Hand-over note after the visit to a group of machine repair shops

The shops lift gearboxes and motors of up to 1,000 kg under low roofs. They want a hand-operated chain hoist with its own beam trolley, worked wholly from the floor. Our dealers expect to sell 2,000 a year.

- **Beams:** existing I-beams with flanges 58 to 180 mm wide and 7.5 to 15 mm thick, flat or with 14 % taper. One hoist must suit them all. Some beams have curves of 1 m radius, which it should pass without rubbing.
- **Load:** 1,000 kg rated. Every unit is proof-tested at 12.5 kN and may take no lasting set. Load chain to EN 818-7.
- **Height:** at most 380 mm from the beam's underside to the seat of the raised hook. Lift at least 2.5 m.
- **Lifting effort:** at most 350 N at rated load, with no more than 45 m of hand chain pulled for each metre lifted.
- **Holding:** the load stays wherever the operator stops, with at least 1.3 times the holding torque that it needs.
- **Travel:** at most 150 N of hand effort at rated load, without touching the load.
- **Safety:** if a wheel breaks, the trolley stays on the beam. Slings up to 15 mm thick must go into the hook and be kept from slipping out.
- **Mass:** at most 30 kg without chains, as two people lift it onto the beam.
- **Place:** indoors, dry, some dust, a dozen lifts a day.
- **Cost:** factory cost of about €180.

The maker is a hoist works. Tooling has to pay for itself at this volume, so there is no money for large special tools. Fitters assemble with hand tools and can't spend time on selecting or timing parts.

**Design reasoning**

## What the low roof and the proof load demand

The proof load of 12.5 kN sizes everything from hook to wheels. The rated load, 9,810 N, sets the hand effort. The height limit comes first, since it decides how the hoist hangs and how many falls of chain it has.

| Choice | Taken | Alternative | Why it loses |
|---|---|---|---|
| Suspension | Plate hanger on the trolley's two bolts | Swivelling top hook | The hanger puts the hoist's pins 55 mm below the bolts. A hook like the lower one needs 94 mm from seat to pin. That uses up the 380 mm on a thin flange |
| Falls of chain | One, 6 x 18 mm | Two of lighter chain | A bottom wheel makes the hook block taller, and the chain doubles |
| Holding | Screw-operated friction brake | Self-locking worm | Below half efficiency, even 45 m of chain per metre needs over 430 N |
| Reduction | Two spur stages, 17.5:1 | One stage, 8:140 | At module 1.5 the wheel is 210 mm across, on a frame 149 mm wide |
| Travel | Geared, by hand chain | Pushing the load | Rolling resistance of 2 % is about 200 N |
| Beam width | Loose rings and washers | Several trolley sizes | More stock and set-ups, against the €180 |

## One trolley for flanges from 58 to 180 mm

Four rings of 20 mm and six washers of 3 mm on each side of the hanger put the wheel flanges 184 mm apart. With one ring and six washers they stand 64 mm apart. A washer moved on the rear side alone changes the gap by 3 mm, so a 58 mm flange gets 61 mm and play stays within 5 mm. The spare rings go outside the plates, so the stack between the nuts is always 273 mm and one bolt length serves.

The chain runs 23 mm to one side of the hoist's axis. One bolt therefore takes 62 % of the load, 7.75 kN at proof. At the widest setting it bends with about 410 N m, or 392 MPa on 22 mm. S355 would yield, so the bolts are hardened 42CrMo4.

The wheels have 68 mm treads, crowned to 60 mm radius for flat and tapered flanges. The rear pair carries a gear ring behind the smooth guiding flange. A 20-tooth pinion drives both 38-tooth rings.

Each plate ends in ears bent inward, 11 mm above the beam flange. They overlap it by about 16 mm and catch it if a wheel breaks. Curves keep them close to the wheels, at most 120 mm from the trolley's middle. On a 58 mm flange in a 1 m curve, the bend takes 5.6 mm there, the play 3.2 mm and half the web 2.6 mm, or 11.4 mm in all, and the ears end 13 mm from the beam's middle. Standing 24 mm further out, they would rub the web by about 2 mm. A roller under the beam, clamped in a slanted slot, keeps the trolley from rearing.

## Turning a 300 N pull into a tonne

The four-pocket sheave moves 144 mm of chain a turn, so its torque is 9,810 × 0.144 / 2π = 225 N m. The gears are 8:40 and 8:28. The hand wheel takes 304 mm of chain a turn, so a metre of lift needs 17.5 × 304 / 144 = 36.9 m. The pull is 266 N without friction.

Two compound gears share the load. Each disc gear has five teeth for each tooth of its pinion, so the pair is in time however the fitter puts it in.

## A brake that the load closes

The hand wheel sits on a single-start, left-hand square thread of 6 mm lead. Lifting screws it against two friction discs with a ratchet between them. When pulling stops, the load tries to turn the shaft back and tightens the stack, and the pawl holds the ratchet. A reverse pull eases the clamp and the shaft slips after the wheel.

Reserve = 2μR / (μR + r tan(α + φ)). With μ 0.35, R 21.5 mm, r 5.4 mm, α 10° and thread friction of 0.12, it is 1.6.

Unscrewed too far, the wheel could jam on the thread with the brake open. A lug on the wheel therefore meets an arm keyed to the shaft after 40 degrees, with the hub still 1 mm clear.

Wheel and arm each go on in one place only. Two starts would also take the wheel half a turn round, and a plain hexagon would take the arm one flat too far. That adds 60 degrees, or 1 mm, and the hub could jam against the arm with the brake open and let the load fall. So the thread has one start, and the shaft's hexagon has one side left round. The shaft's thread is cut in time with its flats and the wheel's with its lug, within 5 degrees. A brake stack 0.3 mm too thick or thin shifts the 40 degrees by 18, but not the hub's clearance.

The wheel must be home before the arm goes on. A quarter turn short, the hub still clears the arm by 1.7 − 1.5 = 0.2 mm, and the arm can slip in on the wrong side of the lug. It would then hold the brake open and let the load fall. The pawl tells: it clicks in the lifting direction only if the wheel clamps the ratchet.

## The frame between hook and hanger

Two 6 mm plates stand 48 mm apart on three shouldered stays. Pressed-in housings support the sheave bearings over their full 12 mm width.

Since the chain is off centre, one suspension pin takes 96 % of the load, 12 kN at proof. Its 17.9 mm section bends at about 248 MPa.

The gear plate and gear cover locate on the two upper stays, by a round hole and a slot. The lower hole is clear, so small pitch errors don't bind.

## Materials and processes at 2,000 a year

| Pieces | Material | Process | What it asks of the shape |
|---|---|---|---|
| Trolley plates, hanger | S355, 8 and 15 mm | Laser cut; plates bent | One thickness; 10 mm inside bend radius |
| Hoist plates | S355, 6 mm | Laser cut, seats bored | Seats in one set-up |
| Wheels | C45 | Forged, turned, teeth hobbed | Draft; gear ring at the end face |
| Bolts, stays, anchor, load pins | 42CrMo4 | Turned; bolts, anchor and load pins hardened | Chamfers, thread reliefs |
| Load sheave | 42CrMo4 | Investment cast, hardened, ground | Pockets that draw |
| Hoist gears, drive shaft | 16MnCr5 | Hobbed, case hardened, ground | Run-out for the hob |
| Chain wheels | Cast iron | Sand cast, turned | Draft; a ring core for the pockets |
| Covers | DC01, 1.5 mm | Drawn | Sloping walls, generous radii |
| Ratchet, pawl | C45 | Laser cut, hardened, ground | Round roots, grinding stock |
| Friction discs | Resin-bonded lining (bakelite) | Hot pressed | Even thickness |
| Hook, holder halves | 42CrMo4 | Drop forged | One parting plane, 7° draft |
| Latch | S355, 1 mm | Laser cut, bent | Holes clear of the bends |

Cost decides the chain wheels: cast pockets need no milling. It also gives both hand chains the same link, chain roller and screw. Mass speaks for drawn covers, since 4 mm cast iron would weigh about 2.5 times as much.

## Bought in

Chains, 6203 and 6005 ball bearings, composite bushes, circlips, nuts, screws and rivets are standard. The load chain is grade 80 to EN 818-7, and its two legs carry 9,810 / 56.5 = 174 MPa.

## Building it from the wheel plate outward

1. Weld axles and travel tube into the trolley plates and coat them. Fit wheels and travel drive.
2. Press stays and a bearing housing into the wheel-side plate. Set sheave, rollers, anchor, pins and hanger on it, and close it with the gear-side plate.
3. Fit the gears and drive shaft, then the gear cover.
4. Fit the brake and its cover. Its three long nuts are secured with thread locker, so they stay put when the wheel cover comes off.
5. Screw the hand wheel home until the brake grips and slide its stop onto the shaft's flats. Turn the wheel to lift: the pawl must click. Then pin the stop and fit the wheel cover.
6. Reeve the hand and load chains, pin the hook block, join the trolley on its bolts, thread the travel chain and proof-test.

## Check against the brief

| Target | Verdict |
|---|---|
| 12.5 kN without set | Not met yet: a wheel bearing is overloaded on the narrowest tapered flange. The rest is to be tested. The bolts and pins worked out stay below yield. The sheave bearings see 6.25 kN each against a static rating of about 6.5 kN, which is little reserve. The two wheel bearings nearer the chain see 4.4 kN each against about 4.75 kN. On a 58 mm flange the hanger is 1.5 mm off the middle, and with 14 % taper the wheels bear further in, so the rear one sees 8.8 × 15.7 / 28.4 = 4.9 kN, which is too much. The wheels need a larger bearing before release, and the bending of the 7.1 mm chain pin has to be worked out |
| EN 818-7 chain | Met: 174 MPa at rated load, against 200 MPa allowed for hand hoists |
| Height 380 mm | Met: 349 mm less the flange's thickness, so 342 mm at worst. Thin flanges cost height |
| Lift 2.5 m | Met: 3 m |
| Flanges 58 to 180 mm | Met: 3 and 4 mm of total play at the two ends. A 15 mm thick flange clears the hanger by 52 − 15 − 25 = 12 mm |
| Curves of 1 m | Met: on a 58 mm flange, the tightest case, the ears clear the web by 13 − 11.4 = 1.6 mm. The travel pinion, 2.5 mm behind the wheel flanges, clears the beam's edge by 2.5 − 1.6 = 0.9 mm |
| Pull 350 N | To be tested: about 300 N estimated, 330 N with poor friction. This is the first figure to measure |
| 45 m of chain per metre | Met: 36.9 m |
| Holding 1.3 times | 1.6 by calculation with a dry lining; to be tested |
| Travel effort 150 N | To be tested: about 70 N on a straight beam, but flange friction in a 1 m curve may take it past the limit. That friction must be calculated first; if it is too high, the travel wheel needs more pockets |
| Worked from the floor | Met: with the hook lowered 3 m to the floor, both hand chains end 0.7 to 0.8 m above it |
| Wheel failure | Ears catch after about 11 mm. In a 1 m curve, with 5 mm of play, they may have only 15 − 5.6 − 5.3 = 4.1 mm of flange under them; strength to be tested, there too, once the shock of the drop has been calculated |
| Slings of 15 mm | Met: about 23 mm opening; the latch shuts over about 17 mm |
| Mass 30 kg | Met: 25.4 kg even with short lengths of chain |
| Indoors, dry, a dozen lifts a day | Suited to dry rooms only: gears and brake are covered but not sealed. Wear at this duty, with some dust, is to be tested |
| No selecting or timing | Met: the gears mesh in any position, and the hand wheel and its stop go on in their right places only, provided that the wheel is screwed home first. The pawl's click shows it |
| Hand tools | Open: stays, housings, bearings and bushes are pressed in. The maker must say whether a bench press is allowed; if not, these fits must change |
| €180 | Not costed, and neither are the dies for the drawn covers and the forgings. Whether they pay for themselves at 2,000 a year stays open until both are priced |

design.py (build123d, millimetres) builds the pieces and their assembly, and ends with product, the parts list, where each made piece names the folder of its shop programs. Its other words: bodies: what moves as one, the first standing still; joins: how the copies of a body hold; joints: a tree, each at 0 in the pose drawn; holds_by: the pair that keeps a setting, or hand, or load; stops: copies that meet at the end of a range; couples: gears, screws, belts and cables; followers: pushed along until they touch; springs: their two ends; cables: drawn only; order: each copy with the way it comes from, and how far; show: about six seconds of the product at work; stands: false if it is held, hung or bolted down; mounted: what a wall, door or bench holds; in_place: wound, tied or threaded where it sits; carries: the load of its use; yearly: how many are made in a year; spec: the ratings, loads, sizes and flows of such a product; turn: leaves its place by turning; lead: screwed in along its way. Part 1 of 2:

FILE: design.py
"""1 t hand chain hoist on a geared beam trolley."""
import math
from functools import cache

from build123d import *


# Stepped round pieces are lists of (diameter, length) along their z.
HANG = 120  # from the suspension bolts down to the hoist's axis
PLATE_T, SHEET_T = 6, 1.5  # hoist plates and covers
TIGHT, FIT, PLAY = 0.02, 0.04, 0.1  # an N7 bearing seat; a spigot that locates, over or under its hole; a pin that is free in a reamed hole
NUTS = {6: (10, 5.2, 1.8), 8: (13, 6.8, 2.4), 12: (18, 10.8, 3.6), 22: (32, 18, 4)}  # across flats, height, locking collar
WASHER_SIZES = {6: (12, 6.4, 1.6), 8: (15, 8.4, 1.6), 12: (24, 13, 2.5), 22: (39, 23, 3)}  # ISO 7089; the 8 is ISO 7092
GEAR_BUSH, SHAFT_BUSH, TRAVEL_BUSH, SHIM = (12, 10, PLATE_T), (10, 8, PLATE_T), (18, 16, 15), (16, 10, 1)  # outside, bore, length
RIVET_HOLES, SCREW_HOLES = {3: 3.1, 4: 4.1}, {6: 6.2, 8: 8.4, 10: 10.4}
CIRCLIPS = {12: (11.5, 1, 1.8, 3.3), 17: (16.2, 1, 2.3, 3.8), 22: (21, 1.2, 2.8, 4.2)}  # DIN 471: groove, thickness, width, lug

# Trolley plates and hanger, about the middle between the bolts
TROLLEY_T, TROLLEY_TOP, LOBE_R, ARCH_X, ARCH_Z = 8, 116, 28, 62, 2.5
BOLT_X, BOLT_D, BOLT_PITCH, BOLT_L, BOLT_THREAD, BOLT_HOLE = 96, 22, 2.5, 338, 42, 22.5
EAR_X, EAR_Z, EAR_LEG, EAR_R = 120, (63, 99), 39, 10  # close to the wheels: the legs clear the web of a 58 beam in a 1 m curve
SLOT_AT, SLOT_L, SLOT_W, SLOT_ANGLE, STUD_UP = (-25, 38.5), 41, 13, 48, 8
HANGER_T, HANGER_R, HANGER_UNDER, NECK_X, FOOT_R = 15, 25, -16, (27, 22), 16
RING_D, RING_BORE, RING_L, WASHER_T = 38, 23, 20, WASHER_SIZES[BOLT_D][2]
RINGS, WASHERS = 4, 6  # between hanger and plate: set for a 180 flange; 1 and 6, less a washer at the rear, suit a 58 flange
TROLLEY_Y = HANGER_T / 2 + RINGS * RING_L + WASHERS * WASHER_T  # inner face of a plate
NUT_Y = TROLLEY_Y + TROLLEY_T + RING_L + WASHER_T

# Wheels on 6203 bearings
WHEEL_X, WHEEL_UP, FLANGE_D = 56.5, 86, 88
TREAD_D, WHEEL_W, WHEEL_BORE, WHEEL_GAP = 68, 33, 33, 2
FLANGE_T, FLANGE_CONE, RING_W = 11.5, 10, 7  # the gear ring stands behind the smooth flange, clear of the beam in a curve
CROWN_AT, TREAD_R = 19.5, 60  # flat and 14 % flanges both bear in line with the balls
WHEEL_BEARING, BEARING_AT, BORE_GROOVE = (17, 40, 12), 14.5, (42.5, 1.85)  # groove to DIN 472
AXLE_SEAT = (20, 5)  # blind, from the inside
AXLE = [(AXLE_SEAT[0] - PLAY, AXLE_SEAT[1] - 0.5), (24, WHEEL_GAP + BEARING_AT), WHEEL_BEARING[::2], (16.2, 1.1), (17, 2)]
STUD = [(12, 26), (12, 4), (20, 4), (12, 30.3), (11.5, 1.1), (12, 2)]  # M12 on the first step
STUD_OUT, DRIVER_SLOT = 22, (1.5, 2.5)
TILT_ROLLER = (18, 12.2, 30)

# Gears as (module, teeth, shift, tip diameter)
WHEEL_TEETH, TRAVEL_TEETH = (2.5, 38, 0, 100), (2.5, 20, 0, 55)
DRIVE_TEETH, DISC_TEETH = (1.5, 8, 0.6, 16.2), (1.5, 40, -0.6, 61.2)  # five disc teeth to a pinion tooth: the two compounds are in time however they go in
PINION_TEETH, LOAD_TEETH = (2, 8, 0.55, 21.4), (2, 28, -0.55, 57.8)
BACKLASH, ROOT_ROUND = 0.1, 0.5  # mm, and modules
GEAR_X = DRIVE_TEETH[0] * (DRIVE_TEETH[1] + DISC_TEETH[1]) / 2
TRAVEL_CENTRES = WHEEL_TEETH[0] * (WHEEL_TEETH[1] + TRAVEL_TEETH[1]) / 2 + 0.3  # set wide, as tube and axles are welded
MESH_ANGLE = math.degrees(math.acos(WHEEL_X / TRAVEL_CENTRES))
TRAVEL_UP = WHEEL_UP - WHEEL_X * math.tan(math.radians(MESH_ANGLE))

# Travel drive behind the rear plate
TUBE, TUBE_HOLE, TUBE_IN = (28, TRAVEL_BUSH[0], 50), 28.3, 0.7  # on the narrowest beam the chain still hangs clear of the hoist
TRAVEL_HEX, TRAVEL_GEAR_W, TRAVEL_RECESS = 13, 10, (22, 4)
TRAVEL_SHAFT = [(12, 2), (11.5, 1.1), (15, 6), (15.95, TUBE[2] + 0.6), (15, 20), (11.5, 1.1), (12, 2)]
TRAVEL_Y = TROLLEY_Y - TUBE_IN + TUBE[2] + 0.3  # the chain wheel's hub
CHAIN_ROLLER, ROLLER_GROOVE, ROLLER_DROP, GUIDE_T = (14, 8.2, 24.5), (12, 4.2), 15, 3
SHOULDER_SCREW = [(6, 8.4), (4.6, 2.6), (7.98, 25), (13, 5.5)]  # ISO 7379

# Chains as (wire, pitch, width); EN 818-7 load chain
LOAD_CHAIN, HAND_CHAIN = (6, 18, 20), (4, 19, 14)
LOAD_PLAY, HAND_PLAY = 0.6, 1.4  # of a link in its pocket
HAND_POCKETS, TRAVEL_POCKETS, RIM_W, WEB_T, HUB_END = 8, 9, 25, 7, 28
HAND_RIM, TRAVEL_RIM = 5.5, 1  # a rim's distance from its hub's face

# Hoist frame, about the axis
FRAME_X, FRAME_TOP, CROWN_R, CORNER_R, TIP_R, TIP_SLOPE = 74.5, 83, 230, 18, 14.5, 42
FRAME_Y = 24  # half the room between the plates
FACE_Y = FRAME_Y + PLATE_T
STAYS, STAY_HOLE = [(-58, 57), (58, 57), (0, -67)], 10
STAY_SLOT = (11, STAY_HOLE)  # gear plate and gear cover locate on the upper stays, by a round hole and this slot; the lower stay is clear
PINS, PIN_HOLE, HANGER_HOLE, SMALL_HOLE = [(-25, 65), (25, 65)], 14, 18, 8
GUIDES = [(-36.5, 15), (36.5, 15)]  # where the chain runs on and off; one of the two is always at an upright link
STRIPPER_AT, STRIPPER_W, STRIPPER_T, STRIPPER_HOLE = (0, -45), 18.5, 5, 6
ANCHOR_AT, ANCHOR_HOLE, ANCHOR_SQUARE, ANCHOR_SLOT, END_AT = (-49, -28.8), 12, 20, (23, 8), (10, -1.8)  # the end pin lies behind and below
SHEAVE_BEARING, BEARING_Y, LIP_D = (25, 47, 12), 16.5, 42  # 6005
HOUSING_HOLE, HOUSING_D, SEAT_DEPTH = 53, 59, SHEAVE_BEARING[2] + 0.2  # the sheave keeps some end float
HOUSING = [(HOUSING_D, FRAME_Y - BEARING_Y), (HOUSING_HOLE + FIT, PLATE_T)]
DOME, DOME_H, DOME_EDGE, DOME_FOOT, DRAFT = (144, 98, 37.5), 42, 7, 2.5, 1.5
HOOD, HOOD_H, HOOD_LEAN = [(-54, 32), (54, 32), (21, 80), (-21, 80)], (18, 5.5), 25
SUPPORT, SUPPORT_RIVETS = (90, 81, 8), (72, 68)
NAMEPLATE, NAME_RIVETS = (107, 51, 0.8), (97, 41)
BRAKE_CUP, BRAKE_CUP_UP, BRAKE_CUP_H, BRAKE_CUP_HOLE = 106, 8, 21, 60
SPACER, SPACER_TAP, COVER_OPEN, COVER_LIP = (14, 6.8, 51), 15, -22, 6  # the spacer is a hexagon, tapped M8 at both ends
COVER_SCREW = (8, 16, 5.3)  # ISO 4017: diameter, length, head
BACK_Y = FACE_Y + SHEET_T + SPACER[2]  # inside of the wheel cover
SPIGOT, SPIGOT_LEAD = PLATE_T + SHEET_T - 0.2, 0.3  # it locates both plate and cover, which its chamfer leads on
STAY = [(8, 10), (6.2, 2), (STAY_HOLE - FIT, SPIGOT), (16, 2 * FRAME_Y), (STAY_HOLE + FIT, SPIGOT), (6.2, 2), (8, 10)]  # M8 at both ends
PIN = [(PIN_HOLE - PLAY, PLATE_T), (22, FRAME_Y - HANGER_T / 2 - 0.2), (HANGER_HOLE - PLAY, FRAME_Y + HANGER_T / 2 + 0.2), (PIN_HOLE - PLAY, PLATE_T)]
ANCHOR = [(ANCHOR_HOLE - PLAY, PLATE_T), (18, 17.6), (26, 30), (ANCHOR_HOLE - PLAY, PLATE_T)]
LINK_PIN, CHAIN_PIN_HOLE = 7.1, 7.2  # EN 818-7 leaves 7.2 inside a link
END_PIN, END_PIN_HOLE = [(11, 3), (LINK_PIN, ANCHOR_SQUARE + 5)], ANCHOR_SQUARE + 4.5
STRIPPER_PIN = [(STRIPPER_HOLE - PLAY, PLATE_T), (SMALL_HOLE, 2 * FRAME_Y - 0.4), (STRIPPER_HOLE - PLAY, PLATE_T)]
GUIDE_ROLLER, GUIDE_GROOVE = [(SMALL_HOLE - PLAY, PLATE_T), (12, 10.5), (18, 26), (12, 10.5), (SMALL_HOLE - PLAY, PLATE_T)], (10, 8.5)

# Hoist drive
SHEAVE_R, SHEAVE_BORE, SHEAVE_HEX, GROOVE_R, POCKETS = 29, 15, 22.5, 12.4, 4
SHEAVE = [(25.01, 14), (31, 1.5), (2 * SHEAVE_R, 30), (31, 1.5), (25.01, 14.5), (24.4, 18), (21, 1.3), (22, 1.7)]
SHEAVE_Y, LOAD_GEAR_W, DISC_W, SQUARE, SQUARE_TURN = 30.5, 18, 10, 10.5, 180 / DISC_TEETH[1]
PINION_SHAFT = [(9.97, 6.3), (PINION_TEETH[3], 20.2), (13, 2.5), (13, DISC_W), (9.97, 6.5)]
DRIVE_SHAFT = [(7.97, 5.7), (DRIVE_TEETH[3], 11.5), (9.8, 13), (SHEAVE_BORE - 0.07, 70.1), (14, 9.4), (9.4, 8), (11.9, 17.5), (9.3, 4.8), (6.2, 1.9), (8, 9)]
SUPPORT_Y = -FACE_Y - DOME_H + SHEET_T + PLATE_T  # inner face of the gear support

# Brake
BRAKE_Y, BRAKE_D, BRAKE_HEX, LINING_T, HUB_D = 30.8, 56, 12.5, 2.5, 30
SCREW_LEAD, SCREW_STARTS, SCREW_GROOVE, SCREW_ROOT, NUT_BORE, NUT_ROOT = 6, 1, 3.1, 9.5, 9.7, 12.2  # square thread, left-hand; with one start the wheel goes on in one place only
BRAKE_SEAT, WEAR_RECESS = [(BRAKE_D, 6.4), (HUB_D - 0.3, 10.3)], (HUB_D + 1, 1)  # the wheel still clamps when the linings have lost 1.5
RATCHET_T, RATCHET_R, RATCHET_ROOT, RATCHET_TEETH = 5.8, 36, 32, 24
RATCHET_Y = BRAKE_Y + BRAKE_SEAT[0][1] + LINING_T
HAND_Y, HAND_HUB = RATCHET_Y + RATCHET_T + LINING_T, 16
CHECK_D, CHECK_HEX, CHECK_T, CHECK_ARM = 20, 8.1, 5, (29, 10)  # the check washer, keyed to the shaft
LUG_R, LUG, RELEASE = 25.5, (9, 10, 11), 40  # the wheel unscrews so far; then its lug meets the arm, with the hub still 1 clear
HAND_WHEEL, TRAVEL_WHEEL = (HAND_POCKETS, 52, HAND_RIM, BRAKE_D, HAND_HUB), (TRAVEL_POCKETS, 60, TRAVEL_RIM, HUB_END, TRAVEL_SHAFT[4][1])
PAWL_AT, PAWL_R = (24, 40), 8  # seen from behind
PAWL_PIN = [(10.5, 1.5), (SMALL_HOLE - PLAY / 2, PLATE_T), (12, 9.4), (SMALL_HOLE - PLAY, 6.3), (6, 0.75), (SMALL_HOLE - PLAY, 1.5)]  # the first step is riveted over
PAWL_WIRE, PAWL_COIL, PAWL_LEG = 1, 7, 9
SPRING_AT = (PAWL_AT[0] + (PAWL_COIL - PAWL_LEG - 1.5) / 2**0.5, PAWL_AT[1] + (PAWL_COIL + PAWL_LEG + 1.5) / 2**0.5)
PAWL_SPRING = [("FEED", 5), ("BEND", 90, 1.5, 0), ("FEED", PAWL_LEG), ("TURN", -90), ("BEND", 1260, PAWL_COIL, -1.5), ("FEED", 15.5), ("TURN", -90), ("BEND", 90, 1.5, 0), ("FEED", 5.5)]

# Hook, about the middle of its bowl; a section is its inner edge, outer edge and thickness
BOWL_R, BACK_R, BACK_AT, BOWL_DROP, FORGE_DRAFT = 17.75, 38.5, (5, -2), 76, 7
HOOK_NECK = [((-9.5, 42), (10, 42), 17.5), ((-9.3, 35), (11.5, 37), 18.5), ((-5, 28.5), (16, 32), 17.5), ((1.5, 22), (24, 27.5), 17.5), ((8, 15.5), (32.5, 21), 18), ((14.7, 8), (40.5, 10), 19)]
HOOK_BOWL = {-5: 20, -30: 20, -60: 20, -90: 19.5, -120: 18, -150: 16, -175: 14}  # thickness at each angle
HOOK_TIP = [((-18.7, 4), (-33.3, 7.5), 12), ((-22, 7.5), (-33, 13), 9.5), ((-28, 12), (-31.5, 15), 4)]
NECK_D, SHANK_D, SHANK_ROUND, HEAD_D, HEAD_AT, HEAD_CONE = 21, 14, 1.5, 22, (50.5, 60), 20  # shank and head
LATCH_AT, LATCH_LEAN, LATCH_L, LATCH_W, LATCH_T, LATCH_WEB, LATCH_OPEN = (-14, 37), 1.15, 39, 20, 1, 4.4, 49
LATCH_TOP, LATCH_EAR, LATCH_LUG, LATCH_RIVET, LATCH_TENON = 5.5, 4.2, 4, 4, 3
RIVET_HEAD, RIVET_DOME, RIVET_BORE = (7, 2.4), 4, (2, 1.4)
RIVET_SHANK = [(LATCH_RIVET, LATCH_W + LATCH_T + 0.3), (LATCH_TENON, LATCH_T), (4.6, 0.6)]  # the last step is rolled over the far ear, which lies on the shoulder
LATCH_WIRE, LATCH_COIL, LATCH_TURNS, LATCH_PITCH, LATCH_LEG, LATCH_BRIDGE = 0.8, 3, 5.5, 1.2, 12, 5  # music wire, EN 10270-1 DH; 1.5 N at the latch's end when shut
SPRING_HALF = [("FEED", LATCH_LEG), ("BEND", 360 * LATCH_TURNS, LATCH_COIL, LATCH_PITCH), ("FEED", 1), ("TURN", 180), ("BEND", 38, 1.5, 0), ("FEED", 5.5), ("TURN", -90), ("BEND", 90, 1.5, 0)]
SPRING_BACK = [("TURN", 90), ("FEED", 5.5), ("BEND", 38, 1.5, 0), ("TURN", 180), ("FEED", 1), ("BEND", 360 * LATCH_TURNS, LATCH_COIL, -LATCH_PITCH), ("FEED", LATCH_LEG)]
LATCH_SPRING = [*SPRING_HALF, ("FEED", LATCH_BRIDGE - 3), ("BEND", 90, 1.5, 0), *SPRING_BACK]  # a coil on each side of the lug; the bridge lies on the hook
SPRING_END = LATCH_BRIDGE / 2 + LATCH_TURNS * LATCH_PITCH

# Hook holder, about the chain pin
HOLDER_EARS, HOLDER_T, HOLDER_RIVETS = [(13, 13), (27.5, 4), (27.5, -26.5), (12, -28)], 4, [(x, y) for x in (-20.5, 20.5) for y in (-3, -20)]
HOLDER_BLOCK, HOLDER_BARREL, SOCKET_PLAY = (32, 13.5, -14, 12), (32, -9, -32, 14.5), 0.7
CHAIN_PIN = [(11, 3), (LINK_PIN, 22.4), (4.6, 1.6), (6, 8.5)]  # M6 on the last step
PIN_SOCKET = (4, 2.5)  # for the key that holds it against its lock nut
FALL_LINKS, LINKS_UP = 5, 6
SLACK_LINKS, HAND_LINKS, TRAVEL_LINKS = 18, 18, 26  # in a strand: the hanging loops are drawn short


def at(steps, n=None):
    """Where the nth step of a stepped piece begins."""
    return sum(length for _, length in steps[:n])


def polar(r, angle):
    return r * math.cos(math.radians(angle)), r * math.sin(math.radians(angle))


def seat_radii(chain, pockets):
    """From a pocket wheel's axis to the middle of a flat link, and of an upright one."""
    flat, upright, turn = chain[1] + chain[0], chain[1] - chain[0], math.pi / pockets
    return [(b + a * math.cos(turn)) / (2 * math.sin(turn)) for a, b in ((flat, upright), (upright, flat))]


def strand_rollers(pockets):
    """Two rollers that touch the hanging strands, low enough to clear the links on the wheel."""
    wire, pitch, width = HAND_CHAIN
    strand = (pitch + wire) / 2 + sum(polar(pitch + wire * (-1) ** k, 180 * k / pockets)[0] for k in range(1, pockets // 2 + 1))
    return [(s * (strand + (width + ROLLER_GROOVE[0] + PLAY) / 2), -ROLLER_DROP) for s in (-1, 1)]


DRIVE_Y, DRIVE_TURN = SUPPORT_Y - PLATE_T + 1, 90
NUT_PHASE = DRIVE_Y - HAND_Y + at(DRIVE_SHAFT, 6) + SCREW_LEAD / SCREW_STARTS / 2  # the wheel's grooves lie on the shaft's ridges
SPLIT_PIN = (2, at(DRIVE_SHAFT) - 2.9)  # diameter and place
AXIS_Z = HAND_LINKS * HAND_CHAIN[1] + 54  # with the loop at the bottom of the hand chain
BOLT_Z = AXIS_Z + HANG
FALL_X = -seat_radii(LOAD_CHAIN, POCKETS)[1]
FALL_Z = -(FALL_LINKS + LINKS_UP - 1) * LOAD_CHAIN[1] - (LOAD_CHAIN[1] - LOAD_CHAIN[0]) / 2
ROLLER_END, ROLLER_Y = (SHOULDER_SCREW[2][1] - CHAIN_ROLLER[2]) / 2, BACK_Y - WASHER_SIZES[6][2]
GROOVE_AT = ROLLER_Y - ROLLER_END - HAND_Y - HAND_RIM - RIM_W / 2  # along a roller
GUIDE_Y = TRAVEL_Y + TRAVEL_RIM + RIM_W / 2 - GROOVE_AT - ROLLER_END - GUIDE_T
HAND_ROLLERS, TRAVEL_ROLLERS = strand_rollers(HAND_POCKETS), strand_rollers(TRAVEL_POCKETS)
SLOT_Z = at(ANCHOR) / 2 + END_AT[0]  # along the anchor


# Shapes that several pieces share

def turned(steps, bore=0, lead=0.5):
    """A stepped shaft or sleeve with both ends chamfered."""
    rim = [(d / 2, at(steps, n + k)) for n, (d, _) in enumerate(steps) for k in (0, 1)]
    with BuildPart() as part:
        with BuildSketch(Plane.XZ):
            with BuildLine():
                Polyline(*dict.fromkeys([(bore / 2, 0), *rim, (bore / 2, at(steps))]), close=True)
            make_face()
        revolve(axis=Axis.Z)
        if lead:
            ends = part.edges().filter_by(GeomType.CIRCLE).group_by(Axis.Z)
            chamfer([ends[k].sort_by(SortBy.RADIUS)[-1] for k in (0, -1)], lead)
    return part.part


@cache
def make_ring(d, bore, length, lead=0):
    return turned([(d, length)], bore, lead)


def flats(steps, n, across, sides=6, turn=0):
    """What is milled off the nth step to leave a hexagon or square."""
    with BuildPart() as waste:
        with BuildSketch(Plane.XY.offset(at(steps, n))):
            Circle(steps[n][0])
            RegularPolygon(across / 2, sides, major_radius=False, rotation=turn, mode=Mode.SUBTRACT)
        extrude(amount=steps[n][1])
    return waste.part


def tooth_gaps(teeth, z0, z1):
    """What the hob takes: 20 degree involute gaps, with a tooth on +x."""
    m, count, shift, tip = teeth
    angle, pitch = math.radians(20), m * count / 2
    base, root = pitch * math.cos(angle), pitch + m * (shift - 1.25)
    involute = lambda r: math.tan(math.acos(base / r)) - math.acos(base / r)
    half = lambda r: math.degrees((math.pi / 2 - 2 * shift * math.tan(angle) + BACKLASH / m) / count - involute(pitch) + involute(r))
    start = max(base, root + ROOT_ROUND * m)
    flank = [(r, half(r)) for r in (start + (tip / 2 + 0.2 - start) * (k / 5) ** 2 for k in range(6))]
    floor = max(half(start) - math.degrees(ROOT_ROUND * m / root), 0.5)
    with BuildPart() as gap:
        with BuildSketch(Plane.XY.offset(z0)):
            with BuildLine():
                CenterArc((0, 0), root, 0, floor)
                Bezier(polar(root, floor), polar(root, half(start)), polar(*flank[0]))
                Spline([polar(*p) for p in flank])
                Line(polar(*flank[-1]), (tip / 2 + m, 0))
                mirror(about=Plane.XZ)
            make_face()
        extrude(amount=z1 - z0)
    return PolarLocations(0, count, 180 / count) * gap.part


def make_gear(teeth, width, across, sides=6):
    with BuildPart() as gear:
        add(turned([(teeth[3], width)]))
        add(tooth_gaps(teeth, 0, width), mode=Mode.SUBTRACT)
        with BuildSketch():
            RegularPolygon(across / 2, sides, major_radius=False)
        extrude(amount=width, mode=Mode.SUBTRACT)
    return gear.part

def chain_room(chain, pockets, r, z, play):
    """The groove for a chain's upright links and the pockets for its flat ones, in a wheel of radius r.

    A pocket's seat has the shape of the link; above it, each flank follows the link's swing about the next one."""
    wire, pitch, width = chain
    flat, upright = seat_radii(chain, pockets)
    root, half, turn = upright - width / 2 - 0.6, max(wire / 2 + 0.6, 3), 180 / pockets
    pivot = Vector(flat, (pitch + wire) / 2) + polar(pitch - wire, 90 + turn) - polar(wire / 5, turn)  # set low, so that the flank falls away
    with BuildPart() as pocket:
        with BuildSketch(Plane.YZ.offset(flat - wire / 2 - 0.05)):
            SlotOverall(pitch + 2 * wire + play - 0.4, width + play - 0.4)
        extrude(amount=r - flat + wire, taper=-4)
        fillet(pocket.edges().group_by(Axis.X)[0], wire / 2)
        with BuildSketch(Plane(pivot, polar(1, turn - 90), polar(1, turn))):
            with Locations((pitch - 1.5 * wire + width / 2, 0)):
                Circle((width + play) / 2)
        revolve(axis=Axis(pivot, (0, 0, 1)), revolution_arc=1.5 * turn)
        mirror(about=Plane.XZ)
    with BuildPart() as room:
        with BuildSketch(Plane.XZ) as groove:
            Polygon((root, z - half + 0.3), (flat, z - half), (r + 1, z - half - 1.5), (r + 1, z + half + 1.5), (flat, z + half), (root, z + half - 0.3), align=None)
            fillet(groove.vertices().group_by(Axis.X)[0], 2)
        revolve(axis=Axis.Z)
        with Locations((0, 0, z)), PolarLocations(0, pockets):
            add(pocket.part)
    return room.part

def wire_form(d, moves):
    """Wire that starts at the origin along +z and first bends toward +x; coils go by half turns."""
    tool, edges = Location(), []
    for word, size, *bend in moves:
        if word == "FEED":
            edges.append(tool * Edge.make_line((0, 0, 0), (0, 0, size)))
            tool *= Pos(0, 0, size)
        elif word == "TURN":
            tool *= Rot(0, 0, size)
        else:
            (r, pitch), angle = bend, min(size, 180)
            step = Pos(r, pitch * angle / 360, 0) * Rot(0, angle, 0) * Pos(-r, 0, 0)
            for _ in range(round(size / angle)):
                edges.append(tool * Edge.make_tangent_arc((0, 0, 0), (0, 0, 1), step.position))
                tool *= step
    with BuildPart() as wire:
        with BuildSketch():
            Circle(d / 2)
        sweep(path=Wire(edges))
    return wire.part


# Trolley

def trolley_outline(ear_end):
    edge, side = BOLT_X + LOBE_R, ear_end - 2  # narrower above the bolts, where the ears bend off
    with BuildSketch() as outline:
        Polygon((-side, TROLLEY_TOP), (-side, 50), (-edge, LOBE_R), (-edge, 0), (-BOLT_X, -10), (-ARCH_X - 10, -14.5), (-ARCH_X, ARCH_Z), (ARCH_X, ARCH_Z), (ARCH_X + 10, -14.5), (BOLT_X, -10), (edge, 0), (edge, LOBE_R), (side, 50), (side, TROLLEY_TOP), align=None)
        with GridLocations(2 * BOLT_X, 0, 2, 1):
            Circle(LOBE_R)
        fillet(outline.vertices().filter_by(lambda v: round(v.Y, 1) in (TROLLEY_TOP, ARCH_Z)), 8)
        with Locations((0, sum(EAR_Z) / 2)):
            Rectangle(2 * ear_end, EAR_Z[1] - EAR_Z[0])
        fillet(outline.vertices().filter_by(lambda v: round(abs(v.X)) == side and round(v.Y) in EAR_Z), 2)
    return outline.sketch


def trolley_plate():
    """The outer face lies on z = 0; the ears bend toward the beam, along -z."""
    with BuildPart() as plate:
        extrude(trolley_outline(EAR_X - EAR_R - TROLLEY_T), amount=-TROLLEY_T)
        with BuildSketch(Plane.XZ.offset(-EAR_Z[1])):
            with Locations((0, -EAR_LEG)):
                RectangleRounded(2 * EAR_X, 2 * EAR_LEG, EAR_R + TROLLEY_T)
                RectangleRounded(2 * (EAR_X - TROLLEY_T), 2 * (EAR_LEG - TROLLEY_T), EAR_R, mode=Mode.SUBTRACT)
                Rectangle(2 * EAR_X, EAR_LEG, align=(Align.CENTER, Align.MIN), mode=Mode.INTERSECT)
        extrude(amount=EAR_Z[1] - EAR_Z[0])
        with GridLocations(2 * BOLT_X, 0, 2, 1):
            Hole(BOLT_HOLE / 2)
        with Locations([Pos(x, WHEEL_UP, -TROLLEY_T) * Rot(180, 0, 0) for x in (-WHEEL_X, WHEEL_X)]):
            Hole(AXLE_SEAT[0] / 2, AXLE_SEAT[1])
    return plate.part


def make_front_plate():
    with BuildPart() as plate:
        add(trolley_plate())
        with BuildSketch():
            with Locations(SLOT_AT):
                SlotCenterToCenter(SLOT_L, SLOT_W, SLOT_ANGLE)
        extrude(amount=-TROLLEY_T, mode=Mode.SUBTRACT)
    return plate.part


def make_rear_plate():
    with BuildPart() as plate:
        add(trolley_plate())
        with Locations((0, TRAVEL_UP)):
            Hole(TUBE_HOLE / 2)
    return plate.part


def make_hanger():
    foot = PINS[0][1] - HANG
    half = [(NECK_X[1], foot), (NECK_X[1], foot + FOOT_R), (NECK_X[0], HANGER_UNDER), (BOLT_X, HANGER_UNDER), (BOLT_X, HANGER_R)]
    with BuildPart() as hanger:
        with BuildSketch() as outline:
            Polygon(*half, *[(-x, y) for x, y in half[::-1]], align=None)
            with GridLocations(2 * BOLT_X, 0, 2, 1):
                Circle(HANGER_R)
            fillet(outline.vertices().filter_by(lambda v: round(v.Y) == HANGER_UNDER), 10)
            with Locations((0, foot)):
                RectangleRounded(2 * (PINS[1][0] + FOOT_R + 2), 2 * FOOT_R, 10)
            fillet(outline.vertices().filter_by(lambda v: round(v.Y) == foot + FOOT_R and abs(v.X) < NECK_X[1] + 1), 6)
        extrude(amount=HANGER_T)
        with GridLocations(2 * BOLT_X, 0, 2, 1):
            Hole(BOLT_HOLE / 2)
        with Locations([(x, foot) for x, _ in PINS]):
            Hole(HANGER_HOLE / 2)
    return hanger.part


@cache
def make_axle():
    return turned(AXLE)


def wheel_rim(geared):
    """Corners (radius, z) from the back of a wheel to where its crown begins."""
    flange, tread, gear = FLANGE_D / 2, TREAD_D / 2, WHEEL_TEETH[3] / 2
    back = [(gear - 1, 0), (gear, 1), (gear, RING_W), (flange, RING_W)] if geared else [(flange - 1, 0), (flange, 1)]
    return [*back, (flange, FLANGE_T - (flange - tread) * math.tan(math.radians(FLANGE_CONE))), (tread, FLANGE_T), (tread, CROWN_AT)]


def crown(z):
    return TREAD_D / 2 - TREAD_R + math.sqrt(TREAD_R**2 - (z - CROWN_AT) ** 2), z


def track_wheel(geared):
    seat, groove, edge = (WHEEL_BEARING[1] - TIGHT) / 2, BEARING_AT + WHEEL_BEARING[2], crown(WHEEL_W - 1)
    with BuildPart() as wheel:
        with BuildSketch(Plane.XZ):
            with BuildLine():
                Polyline(edge, (edge[0] - 1, WHEEL_W), (WHEEL_BORE / 2, WHEEL_W), (WHEEL_BORE / 2, 0), *wheel_rim(geared))
                RadiusArc(edge, crown(CROWN_AT), TREAD_R)
            make_face()
        revolve(axis=Axis.Z)
        with Locations((0, 0, WHEEL_W)):
            Hole(seat, WHEEL_W - BEARING_AT)
        with Locations((0, 0, groove + BORE_GROOVE[1] / 2)):
            Cylinder(BORE_GROOVE[0] / 2, BORE_GROOVE[1], mode=Mode.SUBTRACT)
    return wheel.part


@cache
def make_plain_wheel():
    return track_wheel(False)


@cache
def make_geared_wheel():
    with BuildPart() as wheel:
        add(track_wheel(True))
        add(tooth_gaps(WHEEL_TEETH, 0, RING_W), mode=Mode.SUBTRACT)
    return wheel.part


def make_suspension_bolt():
    return turned([(BOLT_D, BOLT_L)], lead=2)


def make_spacer_ring():
    return make_ring(RING_D, RING_BORE, RING_L)


def make_stud():
    with BuildPart() as stud:
        add(turned(STUD, lead=1))
        Box(STUD[0][0], DRIVER_SLOT[0], 2 * DRIVER_SLOT[1], mode=Mode.SUBTRACT)
    return stud.part


def make_tilt_roller():
    return make_ring(*TILT_ROLLER, 0.5)


def make_travel_tube():
    return make_ring(*TUBE, 0.5)


def make_travel_shaft():
    with BuildPart() as shaft:
        add(turned(TRAVEL_SHAFT))
        add([flats(TRAVEL_SHAFT, n, TRAVEL_HEX - PLAY, turn=turn) for n, turn in ((2, 0), (4, 90))], mode=Mode.SUBTRACT)
    return shaft.part


def make_travel_pinion():
    with BuildPart() as pinion:
        add(make_gear(TRAVEL_TEETH, TRAVEL_GEAR_W, TRAVEL_HEX))
        with Locations((0, 0, TRAVEL_GEAR_W)):
            Hole(TRAVEL_RECESS[0] / 2, TRAVEL_RECESS[1])  # keeps the circlip clear of the beam
    return pinion.part


def wheel_blank(pockets, r, rim, boss, hub):
    """A cast wheel: a boss of that diameter from z = 0, a web, and a rim."""
    mid, inner = rim + RIM_W / 2, seat_radii(HAND_CHAIN, pockets)[1] - HAND_CHAIN[2] / 2 - 6
    near = [(boss / 2 + 0.3, mid - WEB_T / 2), (inner, mid - WEB_T / 2), (inner + 4, rim)] if boss < inner else [(boss / 2 + 0.2, rim)]
    with BuildPart() as wheel:
        with BuildSketch(Plane.XZ) as section:
            Polygon((0, 0), (boss / 2, 0), *near, (r - 0.5, rim), (r, mid), (r - 0.5, rim + RIM_W), (inner + 4, rim + RIM_W), (inner, hub - 4), (HUB_END / 2 + 1, hub - 4), (HUB_END / 2, hub), (0, hub), align=None)
            fillet(section.vertices().filter_by(lambda v: 0 < v.Y < hub - 1 and 0 < v.X < r - 1), 3)
        revolve(axis=Axis.Z)
    return wheel.part


def chain_wheel(pockets, r, rim, boss, hub):
    with BuildPart() as wheel:
        add(wheel_blank(pockets, r, rim, boss, hub))
        add(chain_room(HAND_CHAIN, pockets, r, rim + RIM_W / 2, HAND_PLAY), mode=Mode.SUBTRACT)
    return wheel.part


def make_travel_wheel():
    with BuildPart() as wheel:
        add(chain_wheel(*TRAVEL_WHEEL))
        with BuildSketch():
            RegularPolygon(TRAVEL_HEX / 2, 6, major_radius=False)
        extrude(amount=RIM_W, mode=Mode.SUBTRACT)
    return wheel.part


def make_chain_guide():
    x, y = TRAVEL_ROLLERS[1]
    with BuildPart() as guide:
        with BuildSketch():
            Circle(TUBE[0] / 2 + 9)
            for side in (-1, 1):
                SlotCenterPoint((side * x / 2, y / 2), (side * x, y), 18)
        extrude(amount=GUIDE_T)
        Hole(TUBE_HOLE / 2)
        with Locations(TRAVEL_ROLLERS):
            Hole(SCREW_HOLES[6] / 2)
    return guide.part


def make_chain_roller():
    with BuildPart() as roller:
        add(make_ring(*CHAIN_ROLLER, 0.5))
        with Locations((0, 0, GROOVE_AT)):
            Torus(sum(ROLLER_GROOVE) / 2, ROLLER_GROOVE[1] / 2, mode=Mode.SUBTRACT)
    return roller.part


# Hoist frame and covers

@cache
def frame_outline(waist=True):
    """The hoist's shield shape; the wheel cover runs straight from its sides to its tip."""
    tip = STAYS[2][1] - TIP_R / math.cos(math.radians(TIP_SLOPE))
    side = tip + FRAME_X * math.tan(math.radians(TIP_SLOPE))
    shoulder = FRAME_TOP - CROWN_R + math.sqrt(CROWN_R**2 - FRAME_X**2)
    flange = FRAME_X - DOME[0] / 2
    with BuildSketch() as outline:
        with BuildLine():
            Polyline((-FRAME_X, shoulder), (-FRAME_X, side), (0, tip), (FRAME_X, side), (FRAME_X, shoulder))
            RadiusArc((-FRAME_X, shoulder), (FRAME_X, shoulder), CROWN_R)
        make_face()
        for y, r in ((tip, TIP_R), (side, 28), (shoulder, CORNER_R)):
            fillet(outline.vertices().filter_by(lambda v: abs(v.Y - y) < 0.01), r)
        if waist:
            RectangleRounded(2 * FRAME_X, DOME[1] + 2 * flange, DOME[2] + flange)
            fillet(outline.vertices().filter_by(lambda v: 30 < abs(v.X) < 45 and v.Y < 0).sort_by(lambda v: abs(v.X))[:2], 8)
    return outline.sketch


FRAME_HOLES = [(p, PIN_HOLE) for p in PINS] + [(p, SMALL_HOLE) for p in GUIDES] + [(STRIPPER_AT, STRIPPER_HOLE)]
BUSH_HOLES = [((x, 0), GEAR_BUSH[0]) for x in (-GEAR_X, GEAR_X)]
GEAR_PLATE_HOLES = [(STAYS[1], STAY_HOLE)] + FRAME_HOLES + BUSH_HOLES + [((-ANCHOR_AT[0], ANCHOR_AT[1]), ANCHOR_HOLE)]
WHEEL_PLATE_HOLES = [(p, STAY_HOLE) for p in STAYS] + FRAME_HOLES + [(ANCHOR_AT, ANCHOR_HOLE), ((-PAWL_AT[0], PAWL_AT[1]), SMALL_HOLE), ((-SPRING_AT[0], SPRING_AT[1]), 1.5)]
SUPPORT_HOLES = [((0, 0), SHAFT_BUSH[0]), *BUSH_HOLES]


def hoist_plate(holes):
    """The face toward the sheave is on top."""
    with BuildPart() as plate:
        extrude(frame_outline(), amount=PLATE_T)
        Hole(HOUSING_HOLE / 2)
        for place, d in holes:
            with Locations(place):
                Hole(d / 2)
    return plate.part


def make_gear_plate():
    """It faces the other way from the gear cover, so both have their slot on the same stay."""
    with BuildPart() as plate:
        add(hoist_plate(GEAR_PLATE_HOLES))
        with BuildSketch():
            with Locations(STAYS[0]):
                SlotOverall(*STAY_SLOT)
        extrude(amount=PLATE_T, mode=Mode.SUBTRACT)
        with Locations(STAYS[2]):
            Hole(SCREW_HOLES[10] / 2)
    return plate.part


def make_wheel_plate():
    return hoist_plate(WHEEL_PLATE_HOLES)


@cache
def make_bearing_housing():
    with BuildPart() as housing:
        add(turned(HOUSING, LIP_D))
        Cylinder((SHEAVE_BEARING[1] + TIGHT) / 2, 2 * SEAT_DEPTH, mode=Mode.SUBTRACT)  # H7, before it is pressed in
    return housing.part


@cache
def make_stay():
    with BuildPart() as stay:
        add(turned(STAY, lead=0.8))
        rims = stay.edges().filter_by(GeomType.CIRCLE).group_by(Axis.Z)
        chamfer([rims[k].sort_by(SortBy.RADIUS)[-1] for k in (3, -4)], SPIGOT_LEAD)
    return stay.part


@cache
def make_stay_spacer():
    """A long nut: it shuts the frame, and the wheel cover is screwed to it."""
    across, core, length = SPACER
    with BuildPart() as spacer:
        with BuildSketch():
            RegularPolygon(across / 2, 6, major_radius=False)
            Circle(core / 2, mode=Mode.SUBTRACT)
        extrude(amount=length)
        with Locations((0, 0, 0), (0, 0, length)):
            Cylinder(COVER_SCREW[0] / 2, 2 * SPACER_TAP, mode=Mode.SUBTRACT)
    return spacer.part


def make_suspension_pin():
    return turned(PIN)


def make_end_anchor():
    """A clevis for the chain's last link; the pin goes in from the side, with the frame closed."""
    with BuildPart() as anchor:
        add(turned(ANCHOR))
        add(flats(ANCHOR, 2, ANCHOR_SQUARE, 4, 45), mode=Mode.SUBTRACT)
        with BuildSketch(Plane.XZ):
            with Locations((0, SLOT_Z)):
                SlotOverall(*ANCHOR_SLOT, rotation=90)
        extrude(amount=ANCHOR_SQUARE, both=True, mode=Mode.SUBTRACT)
        with Locations(Plane.YZ * Pos(END_AT[1], SLOT_Z)):
            Hole(CHAIN_PIN_HOLE / 2)
    return anchor.part


def make_end_pin():
    with BuildPart() as pin:
        add(turned(END_PIN, lead=0.7))
        with Locations(Plane.XZ * Pos(0, END_PIN_HOLE)):
            Hole(SPLIT_PIN[0] / 2)
    return pin.part


def make_stripper_pin():
    return turned(STRIPPER_PIN)


@cache
def make_guide_roller():
    with BuildPart() as roller:
        add(turned(GUIDE_ROLLER))
        with Locations((0, 0, at(GUIDE_ROLLER) / 2)):
            Torus(sum(GUIDE_GROOVE) / 2, GUIDE_GROOVE[1] / 2, mode=Mode.SUBTRACT)
    return roller.part


def make_stripper():
    with BuildPart() as stripper:
        with BuildSketch() as outline:
            Rectangle(STRIPPER_W, -STAYS[2][1] - 4, align=(Align.CENTER, Align.MAX))
            Circle(GROOVE_R + 1.2, mode=Mode.SUBTRACT)
            with Locations(STAYS[2]):
                Circle(STAY[3][0] / 2 + 0.3, mode=Mode.SUBTRACT)
            fillet(outline.vertices(), 0.8)
            with Locations(STRIPPER_AT):
                Circle(SMALL_HOLE / 2 + 0.2, mode=Mode.SUBTRACT)
        extrude(amount=STRIPPER_T)
    return stripper.part


def gear_cover_form(inset):
    """The solid under the gear cover's outside (inset 0) or inside (inset SHEET_T)."""
    floor, lean = SHEET_T - inset, inset / math.cos(math.radians(HOOD_LEAN))
    top = Plane((0, HOOD[0][1], HOOD_H[0]), (1, 0, 0), (0, HOOD_H[0] - HOOD_H[1], HOOD[2][1] - HOOD[0][1])).offset(-inset)
    with BuildPart() as form:
        with BuildSketch():
            Polygon(*HOOD, align=None)
            offset(amount=-lean, kind=Kind.INTERSECTION)
        extrude(amount=HOOD_H[0] + 2, taper=HOOD_LEAN)
        split(bisect_by=top, keep=Keep.BOTTOM)
        fillet(form.edges().filter_by(lambda e: e.center().Y > HOOD[2][1] - 5 and abs(e.center().X) > 1 and e.center().Z > 1), 7 - inset)
        fillet(form.faces().sort_by(Axis.Z)[-1].edges().filter_by(lambda e: e.center().Y > HOOD[0][1] + 12), 3 - inset)
        with Locations((0, 0, floor)):
            Box(300, 300, 20, align=(Align.CENTER, Align.CENTER, Align.MAX))
        fillet(form.edges().filter_by(lambda e: abs(e.center().Z - floor) < 0.01 and HOOD[0][1] + 12 < e.center().Y < FRAME_TOP), 4 + inset)
        with BuildSketch():
            RectangleRounded(DOME[0] - 2 * inset, DOME[1] - 2 * inset, DOME[2] - inset)
        extrude(amount=DOME_H - inset, taper=DRAFT)
        fillet(form.edges(Select.NEW), DOME_FOOT + inset)
        fillet(form.edges().group_by(Axis.Z)[-1], DOME_EDGE - inset)
    return form.part


def make_gear_cover():
    with BuildPart() as cover:
        add(gear_cover_form(0))
        add(gear_cover_form(SHEET_T), mode=Mode.SUBTRACT)
        extrude(frame_outline(), amount=DOME_H, mode=Mode.INTERSECT)
        with BuildSketch():
            with Locations(STAYS[1]):
                SlotOverall(*STAY_SLOT)
        extrude(amount=SHEET_T, mode=Mode.SUBTRACT)
        for place, d in ((STAYS[0], STAY_HOLE), (STAYS[2], SCREW_HOLES[10])):
            with Locations(place):
                Hole(d / 2)
        with GridLocations(*SUPPORT_RIVETS, 2, 2):
            Hole(RIVET_HOLES[4] / 2)
        with GridLocations(*NAME_RIVETS, 2, 2):
            Hole(RIVET_HOLES[3] / 2)
    return cover.part


def make_gear_support():
    with BuildPart() as support:
        with BuildSketch():
            RectangleRounded(*SUPPORT)
            SlotCenterToCenter(2 * GEAR_X, 2 * GEAR_BUSH[0])
        extrude(amount=PLATE_T)
        with GridLocations(*SUPPORT_RIVETS, 2, 2):
            Hole(RIVET_HOLES[4] / 2)
        for place, d in SUPPORT_HOLES:
            with Locations(place):
                Hole(d / 2)
    return support.part


def make_nameplate():
    with BuildPart() as plate:
        with BuildSketch():
            RectangleRounded(*NAMEPLATE[:2], 4.5)
            with GridLocations(*NAME_RIVETS, 2, 2):
                Circle(1.6, mode=Mode.SUBTRACT)
        extrude(amount=NAMEPLATE[2])
    return plate.part


def brake_cover_form(inset):
    with BuildPart() as form:
        with BuildSketch(Plane.XY.offset(SHEET_T - inset)):
            with Locations((0, BRAKE_CUP_UP)):
                Circle(BRAKE_CUP / 2 - inset)
        extrude(amount=BRAKE_CUP_H - SHEET_T, taper=DRAFT)
        with Locations((0, 0, SHEET_T - inset)):
            Box(300, 300, 20, align=(Align.CENTER, Align.CENTER, Align.MAX))
        foot, edge = form.edges().filter_by(GeomType.CIRCLE).sort_by(Axis.Z)
        fillet(foot, 4.5 + inset)
        fillet(edge, 5 - inset)
    return form.part

def make_brake_cover():
    with BuildPart() as cover:
        add(brake_cover_form(0))
        add(brake_cover_form(SHEET_T), mode=Mode.SUBTRACT)
        extrude(frame_outline(), amount=BRAKE_CUP_H, mode=Mode.INTERSECT)
        Hole(BRAKE_CUP_HOLE / 2)
        with Locations(STAYS):
            Hole(SCREW_HOLES[10] / 2)
    return cover.part


def wheel_cover_form(inset):
    """z = 0 lies on the brake cover's flange."""
    with BuildPart() as form:
        with BuildSketch():
            add(frame_outline(False))
            offset(amount=-inset)
        extrude(amount=SPACER[2] + SHEET_T - inset, taper=1)
        fillet(form.edges().group_by(Axis.Z)[-1], 5 - inset)
    return form.part


def make_wheel_cover():
    with BuildPart() as cover:
        add(wheel_cover_form(0))
        add(wheel_cover_form(SHEET_T), mode=Mode.SUBTRACT)
        with BuildSketch(Plane.YZ) as mouth:  # open below for the hand chain
            Polygon((-100, 0), (100, 0), (100, 0.5), (COVER_OPEN, 0.5), (COVER_OPEN, SPACER[2] + SHEET_T - COVER_LIP), (-100, SPACER[2] + SHEET_T - COVER_LIP), align=None)
            fillet(mouth.vertices().filter_by(lambda v: round(v.X) == COVER_OPEN), 8)
        extrude(amount=FRAME_X, both=True, mode=Mode.SUBTRACT)
        with Locations(STAYS):
            Hole(SCREW_HOLES[8] / 2)
        with Locations(HAND_ROLLERS):
            Hole(SCREW_HOLES[6] / 2)
    return cover.part

# Hoist drive and brake

def sheave_room():
    return chain_room(LOAD_CHAIN, POCKETS, SHEAVE_R, SHEAVE_Y, LOAD_PLAY)


def make_sheave():
    with BuildPart() as sheave:
        add(turned(SHEAVE, SHEAVE_BORE))
        add(sheave_room(), mode=Mode.SUBTRACT)
        add(flats(SHEAVE, 5, SHEAVE_HEX - PLAY), mode=Mode.SUBTRACT)
    return sheave.part


def make_load_gear():
    return make_gear(LOAD_TEETH, LOAD_GEAR_W, SHEAVE_HEX)


@cache
def make_disc_gear():
    return make_gear(DISC_TEETH, DISC_W, SQUARE, 4)


@cache
def make_pinion_shaft():
    with BuildPart() as shaft:
        add(turned(PINION_SHAFT))
        add(tooth_gaps(PINION_TEETH, at(PINION_SHAFT, 1), at(PINION_SHAFT, 2)), mode=Mode.SUBTRACT)
        add(flats(PINION_SHAFT, 3, SQUARE - PLAY, 4, SQUARE_TURN), mode=Mode.SUBTRACT)
    return shaft.part


def screw_grooves(inner, outer, z, length):
    """The brake screw's grooves, turn by turn; one crosses +x at z."""
    with BuildPart() as turn:
        with BuildLine() as path:
            Helix(SCREW_LEAD, SCREW_LEAD, inner / 2, lefthand=True)
        with BuildSketch(Plane.XZ):
            with Locations(((inner + outer) / 4, 0)):
                Rectangle((outer - inner) / 2, SCREW_GROOVE)
        sweep(path=path.line, is_frenet=True)
    return [Pos(0, 0, z + SCREW_LEAD * k) * Rot(0, 0, 360 * start / SCREW_STARTS) * turn.part for start in range(SCREW_STARTS) for k in range(-1, math.ceil(length / SCREW_LEAD))]


def check_seat(across):
    """Corners of a hexagon with one side further out, where the shaft stays round: the check washer goes on in one place only."""
    far = DRIVE_SHAFT[7][0] / 2 + PLAY
    half = [(across / 2, across / 12**0.5), (0, across / 3**0.5), (-far, (across - far) / 3**0.5)]
    return [*half, *[(x, -y) for x, y in half[::-1]]]


def make_drive_shaft():
    with BuildPart() as shaft:
        add(turned(DRIVE_SHAFT, lead=0.8))
        for groove in screw_grooves(SCREW_ROOT, NUT_ROOT, at(DRIVE_SHAFT, 6), DRIVE_SHAFT[6][1] + 1):
            add(groove, mode=Mode.SUBTRACT)
        add(tooth_gaps(DRIVE_TEETH, at(DRIVE_SHAFT, 1), at(DRIVE_SHAFT, 2)), mode=Mode.SUBTRACT)
        add(flats(DRIVE_SHAFT, 4, BRAKE_HEX - PLAY), mode=Mode.SUBTRACT)
        with BuildSketch(Plane.XY.offset(at(DRIVE_SHAFT, 7))):
            Circle(DRIVE_SHAFT[7][0])
            Polygon(*check_seat(CHECK_HEX - PLAY), align=None, mode=Mode.SUBTRACT)
        extrude(amount=DRIVE_SHAFT[7][1], mode=Mode.SUBTRACT)
        with Locations(Plane.XZ * Pos(0, SPLIT_PIN[1])):
            Hole(SPLIT_PIN[0] / 2)
    return shaft.part


def make_brake_seat():
    with BuildPart() as seat:
        add(turned(BRAKE_SEAT))
        with BuildSketch():
            RegularPolygon(BRAKE_HEX / 2, 6, major_radius=False)
        extrude(amount=at(BRAKE_SEAT), mode=Mode.SUBTRACT)
    return seat.part


def make_friction_disc():
    return make_ring(BRAKE_D, HUB_D, LINING_T)


def make_ratchet():
    with BuildPart() as ratchet:
        with BuildSketch() as outline:
            pitch = 360 / RATCHET_TEETH
            Polygon(*[polar(r, k * pitch + a) for k in range(RATCHET_TEETH) for r, a in ((RATCHET_ROOT, 0), (RATCHET_R, 0), (RATCHET_R, 1.5))], align=None)
            fillet(outline.vertices().filter_by(lambda v: math.hypot(v.X, v.Y) < RATCHET_ROOT + 1), 0.5)
            Circle(HUB_D / 2, mode=Mode.SUBTRACT)
        extrude(amount=RATCHET_T)
    return ratchet.part


def make_pawl():
    nose = (-PAWL_AT[0] + 0.05, RATCHET_ROOT + 0.45 - PAWL_AT[1])
    with BuildPart() as pawl:
        with BuildSketch() as outline:
            Polygon(nose, (-14, -3.5), (0, -PAWL_R + 1), (0, PAWL_R - 1), (nose[0], PAWL_R - 1), align=None)
            fillet(outline.vertices().sort_by(Axis.Y)[0], 0.6)
            fillet(outline.vertices().group_by(Axis.Y)[-1].sort_by(Axis.X)[0], 3)
            Circle(PAWL_R)
        extrude(amount=PLATE_T)
        Hole(SMALL_HOLE / 2)
    return pawl.part


def make_pawl_pin():
    return turned(PAWL_PIN)


def make_pawl_spring():
    return wire_form(PAWL_WIRE, PAWL_SPRING)


def make_wheel_washer():
    """The check washer: its arm stops the unscrewing wheel in rotation, so that the thread can't lock with the brake open."""
    with BuildPart() as washer:
        with BuildSketch() as outline:
            Circle(CHECK_D / 2)
            Rectangle(*CHECK_ARM, align=(Align.MIN, Align.CENTER))
            fillet(outline.vertices().filter_by(lambda v: v.X > 0), 1.5)
            Polygon(*check_seat(CHECK_HEX), align=None, mode=Mode.SUBTRACT)
        extrude(amount=CHECK_T)
    return washer.part


def wheel_lug():
    """With its foot, which lies in the web; its flank lies flat against the check washer's arm."""
    with BuildPart() as lug:
        Box(LUG[0] + 5, LUG[1] + 5, 1, align=(Align.CENTER, Align.CENTER, Align.MAX))
        with BuildSketch():
            RectangleRounded(*LUG[:2], 2)
        extrude(amount=LUG[2], taper=1.5)
        fillet(lug.faces().filter_by(Plane.XY).sort_by(Axis.Z)[1].inner_wires()[0].edges(), 2)
    return Rot(0, 0, RELEASE) * Pos(LUG_R, (CHECK_ARM[1] + LUG[1]) / 2 - 0.15, HAND_HUB - 4) * lug.part


def make_hand_wheel():
    with BuildPart() as wheel:
        add([chain_wheel(*HAND_WHEEL), wheel_lug()])
        Hole(NUT_BORE / 2)
        Cylinder(WEAR_RECESS[0] / 2, 2 * WEAR_RECESS[1], mode=Mode.SUBTRACT)
        for groove in screw_grooves(SCREW_ROOT - 0.3, NUT_ROOT, NUT_PHASE - SCREW_LEAD / SCREW_STARTS, HAND_HUB + SCREW_LEAD):
            add(groove, mode=Mode.SUBTRACT)
    return wheel.part


# Hook

def hook_section(inner, outer, thick):
    """A rounded trapezium, thickest near the bowl, with draft from the parting line."""
    across = Vector(outer) - Vector(inner)
    plane, w = Plane((*inner, 0), across, across.cross(Vector(0, 0, 1))), across.length
    sides = [[(0, 0), (0.04 * w, 0.55 * s), (0.25 * w, 0.75 * s), (0.8 * w, 0.35 * s), (0.97 * w, 0.42 * s), (w, 0)] for s in (thick, -thick)]
    return Wire([plane * Edge.make_bezier(*side) for side in sides])


def hook_head(play, drop):
    """Half the outline of the head that the hook swivels on; its cones are the draft."""
    slope, (under, top), r = math.tan(math.radians(HEAD_CONE)), HEAD_AT, HEAD_D / 2 + play
    return [(SHANK_D / 2 + play, under + play * slope - drop), (r, under + (r - SHANK_D / 2) * slope - drop), (r, top + 2 * play - r * slope - drop), (0, top + 2 * play - drop)]


def hook_shank(stock):
    """Half the section of collar, shank and head; shank and head are turned."""
    neck = HOOK_NECK[0][0][1]
    with BuildSketch() as shank:
        Polygon((0, neck - 7), (SHANK_D / 2, neck - 6), (NECK_D / 2, neck - 1), (NECK_D / 2, neck + 0.2), (SHANK_D / 2 + stock, neck + 1.5), *hook_head(stock, stock), align=None)
        fillet(shank.vertices().filter_by(lambda v: v.X > 0 and v.Y > neck + 1), SHANK_ROUND)
    return shank.sketch


def hook_forging(stock):
    bowl = [(polar(BOWL_R, a), Vector(BACK_AT) + polar(BACK_R, a), thick) for a, thick in HOOK_BOWL.items()]
    with BuildPart() as hook:
        add(Solid.make_loft([hook_section(*row) for row in HOOK_NECK + bowl + HOOK_TIP]))
        revolve(hook_shank(stock), Axis.Y)
        with BuildSketch():  # the latch's lug
            SlotCenterPoint((LATCH_AT[0] + 5, LATCH_AT[1] + 0.3), LATCH_AT, 2 * LATCH_EAR)
        extrude(amount=LATCH_LUG / 2, both=True, taper=FORGE_DRAFT)
    return hook.part


def make_hook():
    with BuildPart() as hook:
        add(hook_forging(0))
        with Locations(LATCH_AT):
            Hole(RIVET_HOLES[LATCH_RIVET] / 2)
    return hook.part


def holder_block(width, top, bottom, height):
    with BuildPart() as block:
        with BuildSketch():
            with Locations((0, (top + bottom) / 2)):
                Rectangle(width, top - bottom)
        extrude(amount=height, taper=FORGE_DRAFT)
        chamfer(block.edges().group_by(Axis.Z)[-1].filter_by(Axis.Y), 4.3)
        fillet(block.edges().filter_by(lambda e: e.center().Z > 1), 1.5)
    return block.part


def holder_outside():
    with BuildPart() as half:
        with BuildSketch() as ears:
            Polygon(*HOLDER_EARS[::-1], *[(-x, y) for x, y in HOLDER_EARS], align=None)
            fillet(ears.vertices(), 5)
        extrude(amount=HOLDER_T, taper=FORGE_DRAFT)
        fillet(half.edges().group_by(Axis.Z)[-1], 1.2)
        add([holder_block(*HOLDER_BLOCK), holder_block(*HOLDER_BARREL)])
        fillet(half.edges().filter_by_position(Axis.Z, HOLDER_T - 0.01, HOLDER_T + 0.01).filter_by(Axis.Y).sort_by(lambda e: abs(e.center().X))[:2], 2)
    return half.part


def holder_forging():
    wire, pitch, width = LOAD_CHAIN
    with BuildPart() as half:
        add(holder_outside())
        with BuildSketch() as socket:  # for the hook's head
            Polygon((0, -40), (SHANK_D / 2 + SOCKET_PLAY, -40), *hook_head(SOCKET_PLAY, BOWL_DROP), align=None)
            fillet(socket.vertices().filter_by(lambda v: v.X > 0 and v.Y > -40), 1.5)
        revolve(axis=Axis.Y, mode=Mode.SUBTRACT)
        with BuildPart(mode=Mode.SUBTRACT) as pocket:  # for the last link
            with BuildSketch():
                with Locations((0, pitch / 2)):
                    SlotOverall(pitch + 2 * wire + 10, width + 2, rotation=90)
            extrude(amount=wire / 2 + 0.6, taper=FORGE_DRAFT)
            fillet(pocket.edges().group_by(Axis.Z)[-1], 2)
        with Locations((0, pitch + 1 - (LINK_PIN - wire) / 2)):
            Sphere(width / 2 + 0.6, mode=Mode.SUBTRACT)  # room for the next link
    return half.part


@cache
def make_holder_half():
    with BuildPart() as half:
        add(holder_forging())
        Hole(CHAIN_PIN_HOLE / 2)
        with Locations(HOLDER_RIVETS):
            Hole(RIVET_HOLES[4] / 2)
    return half.part
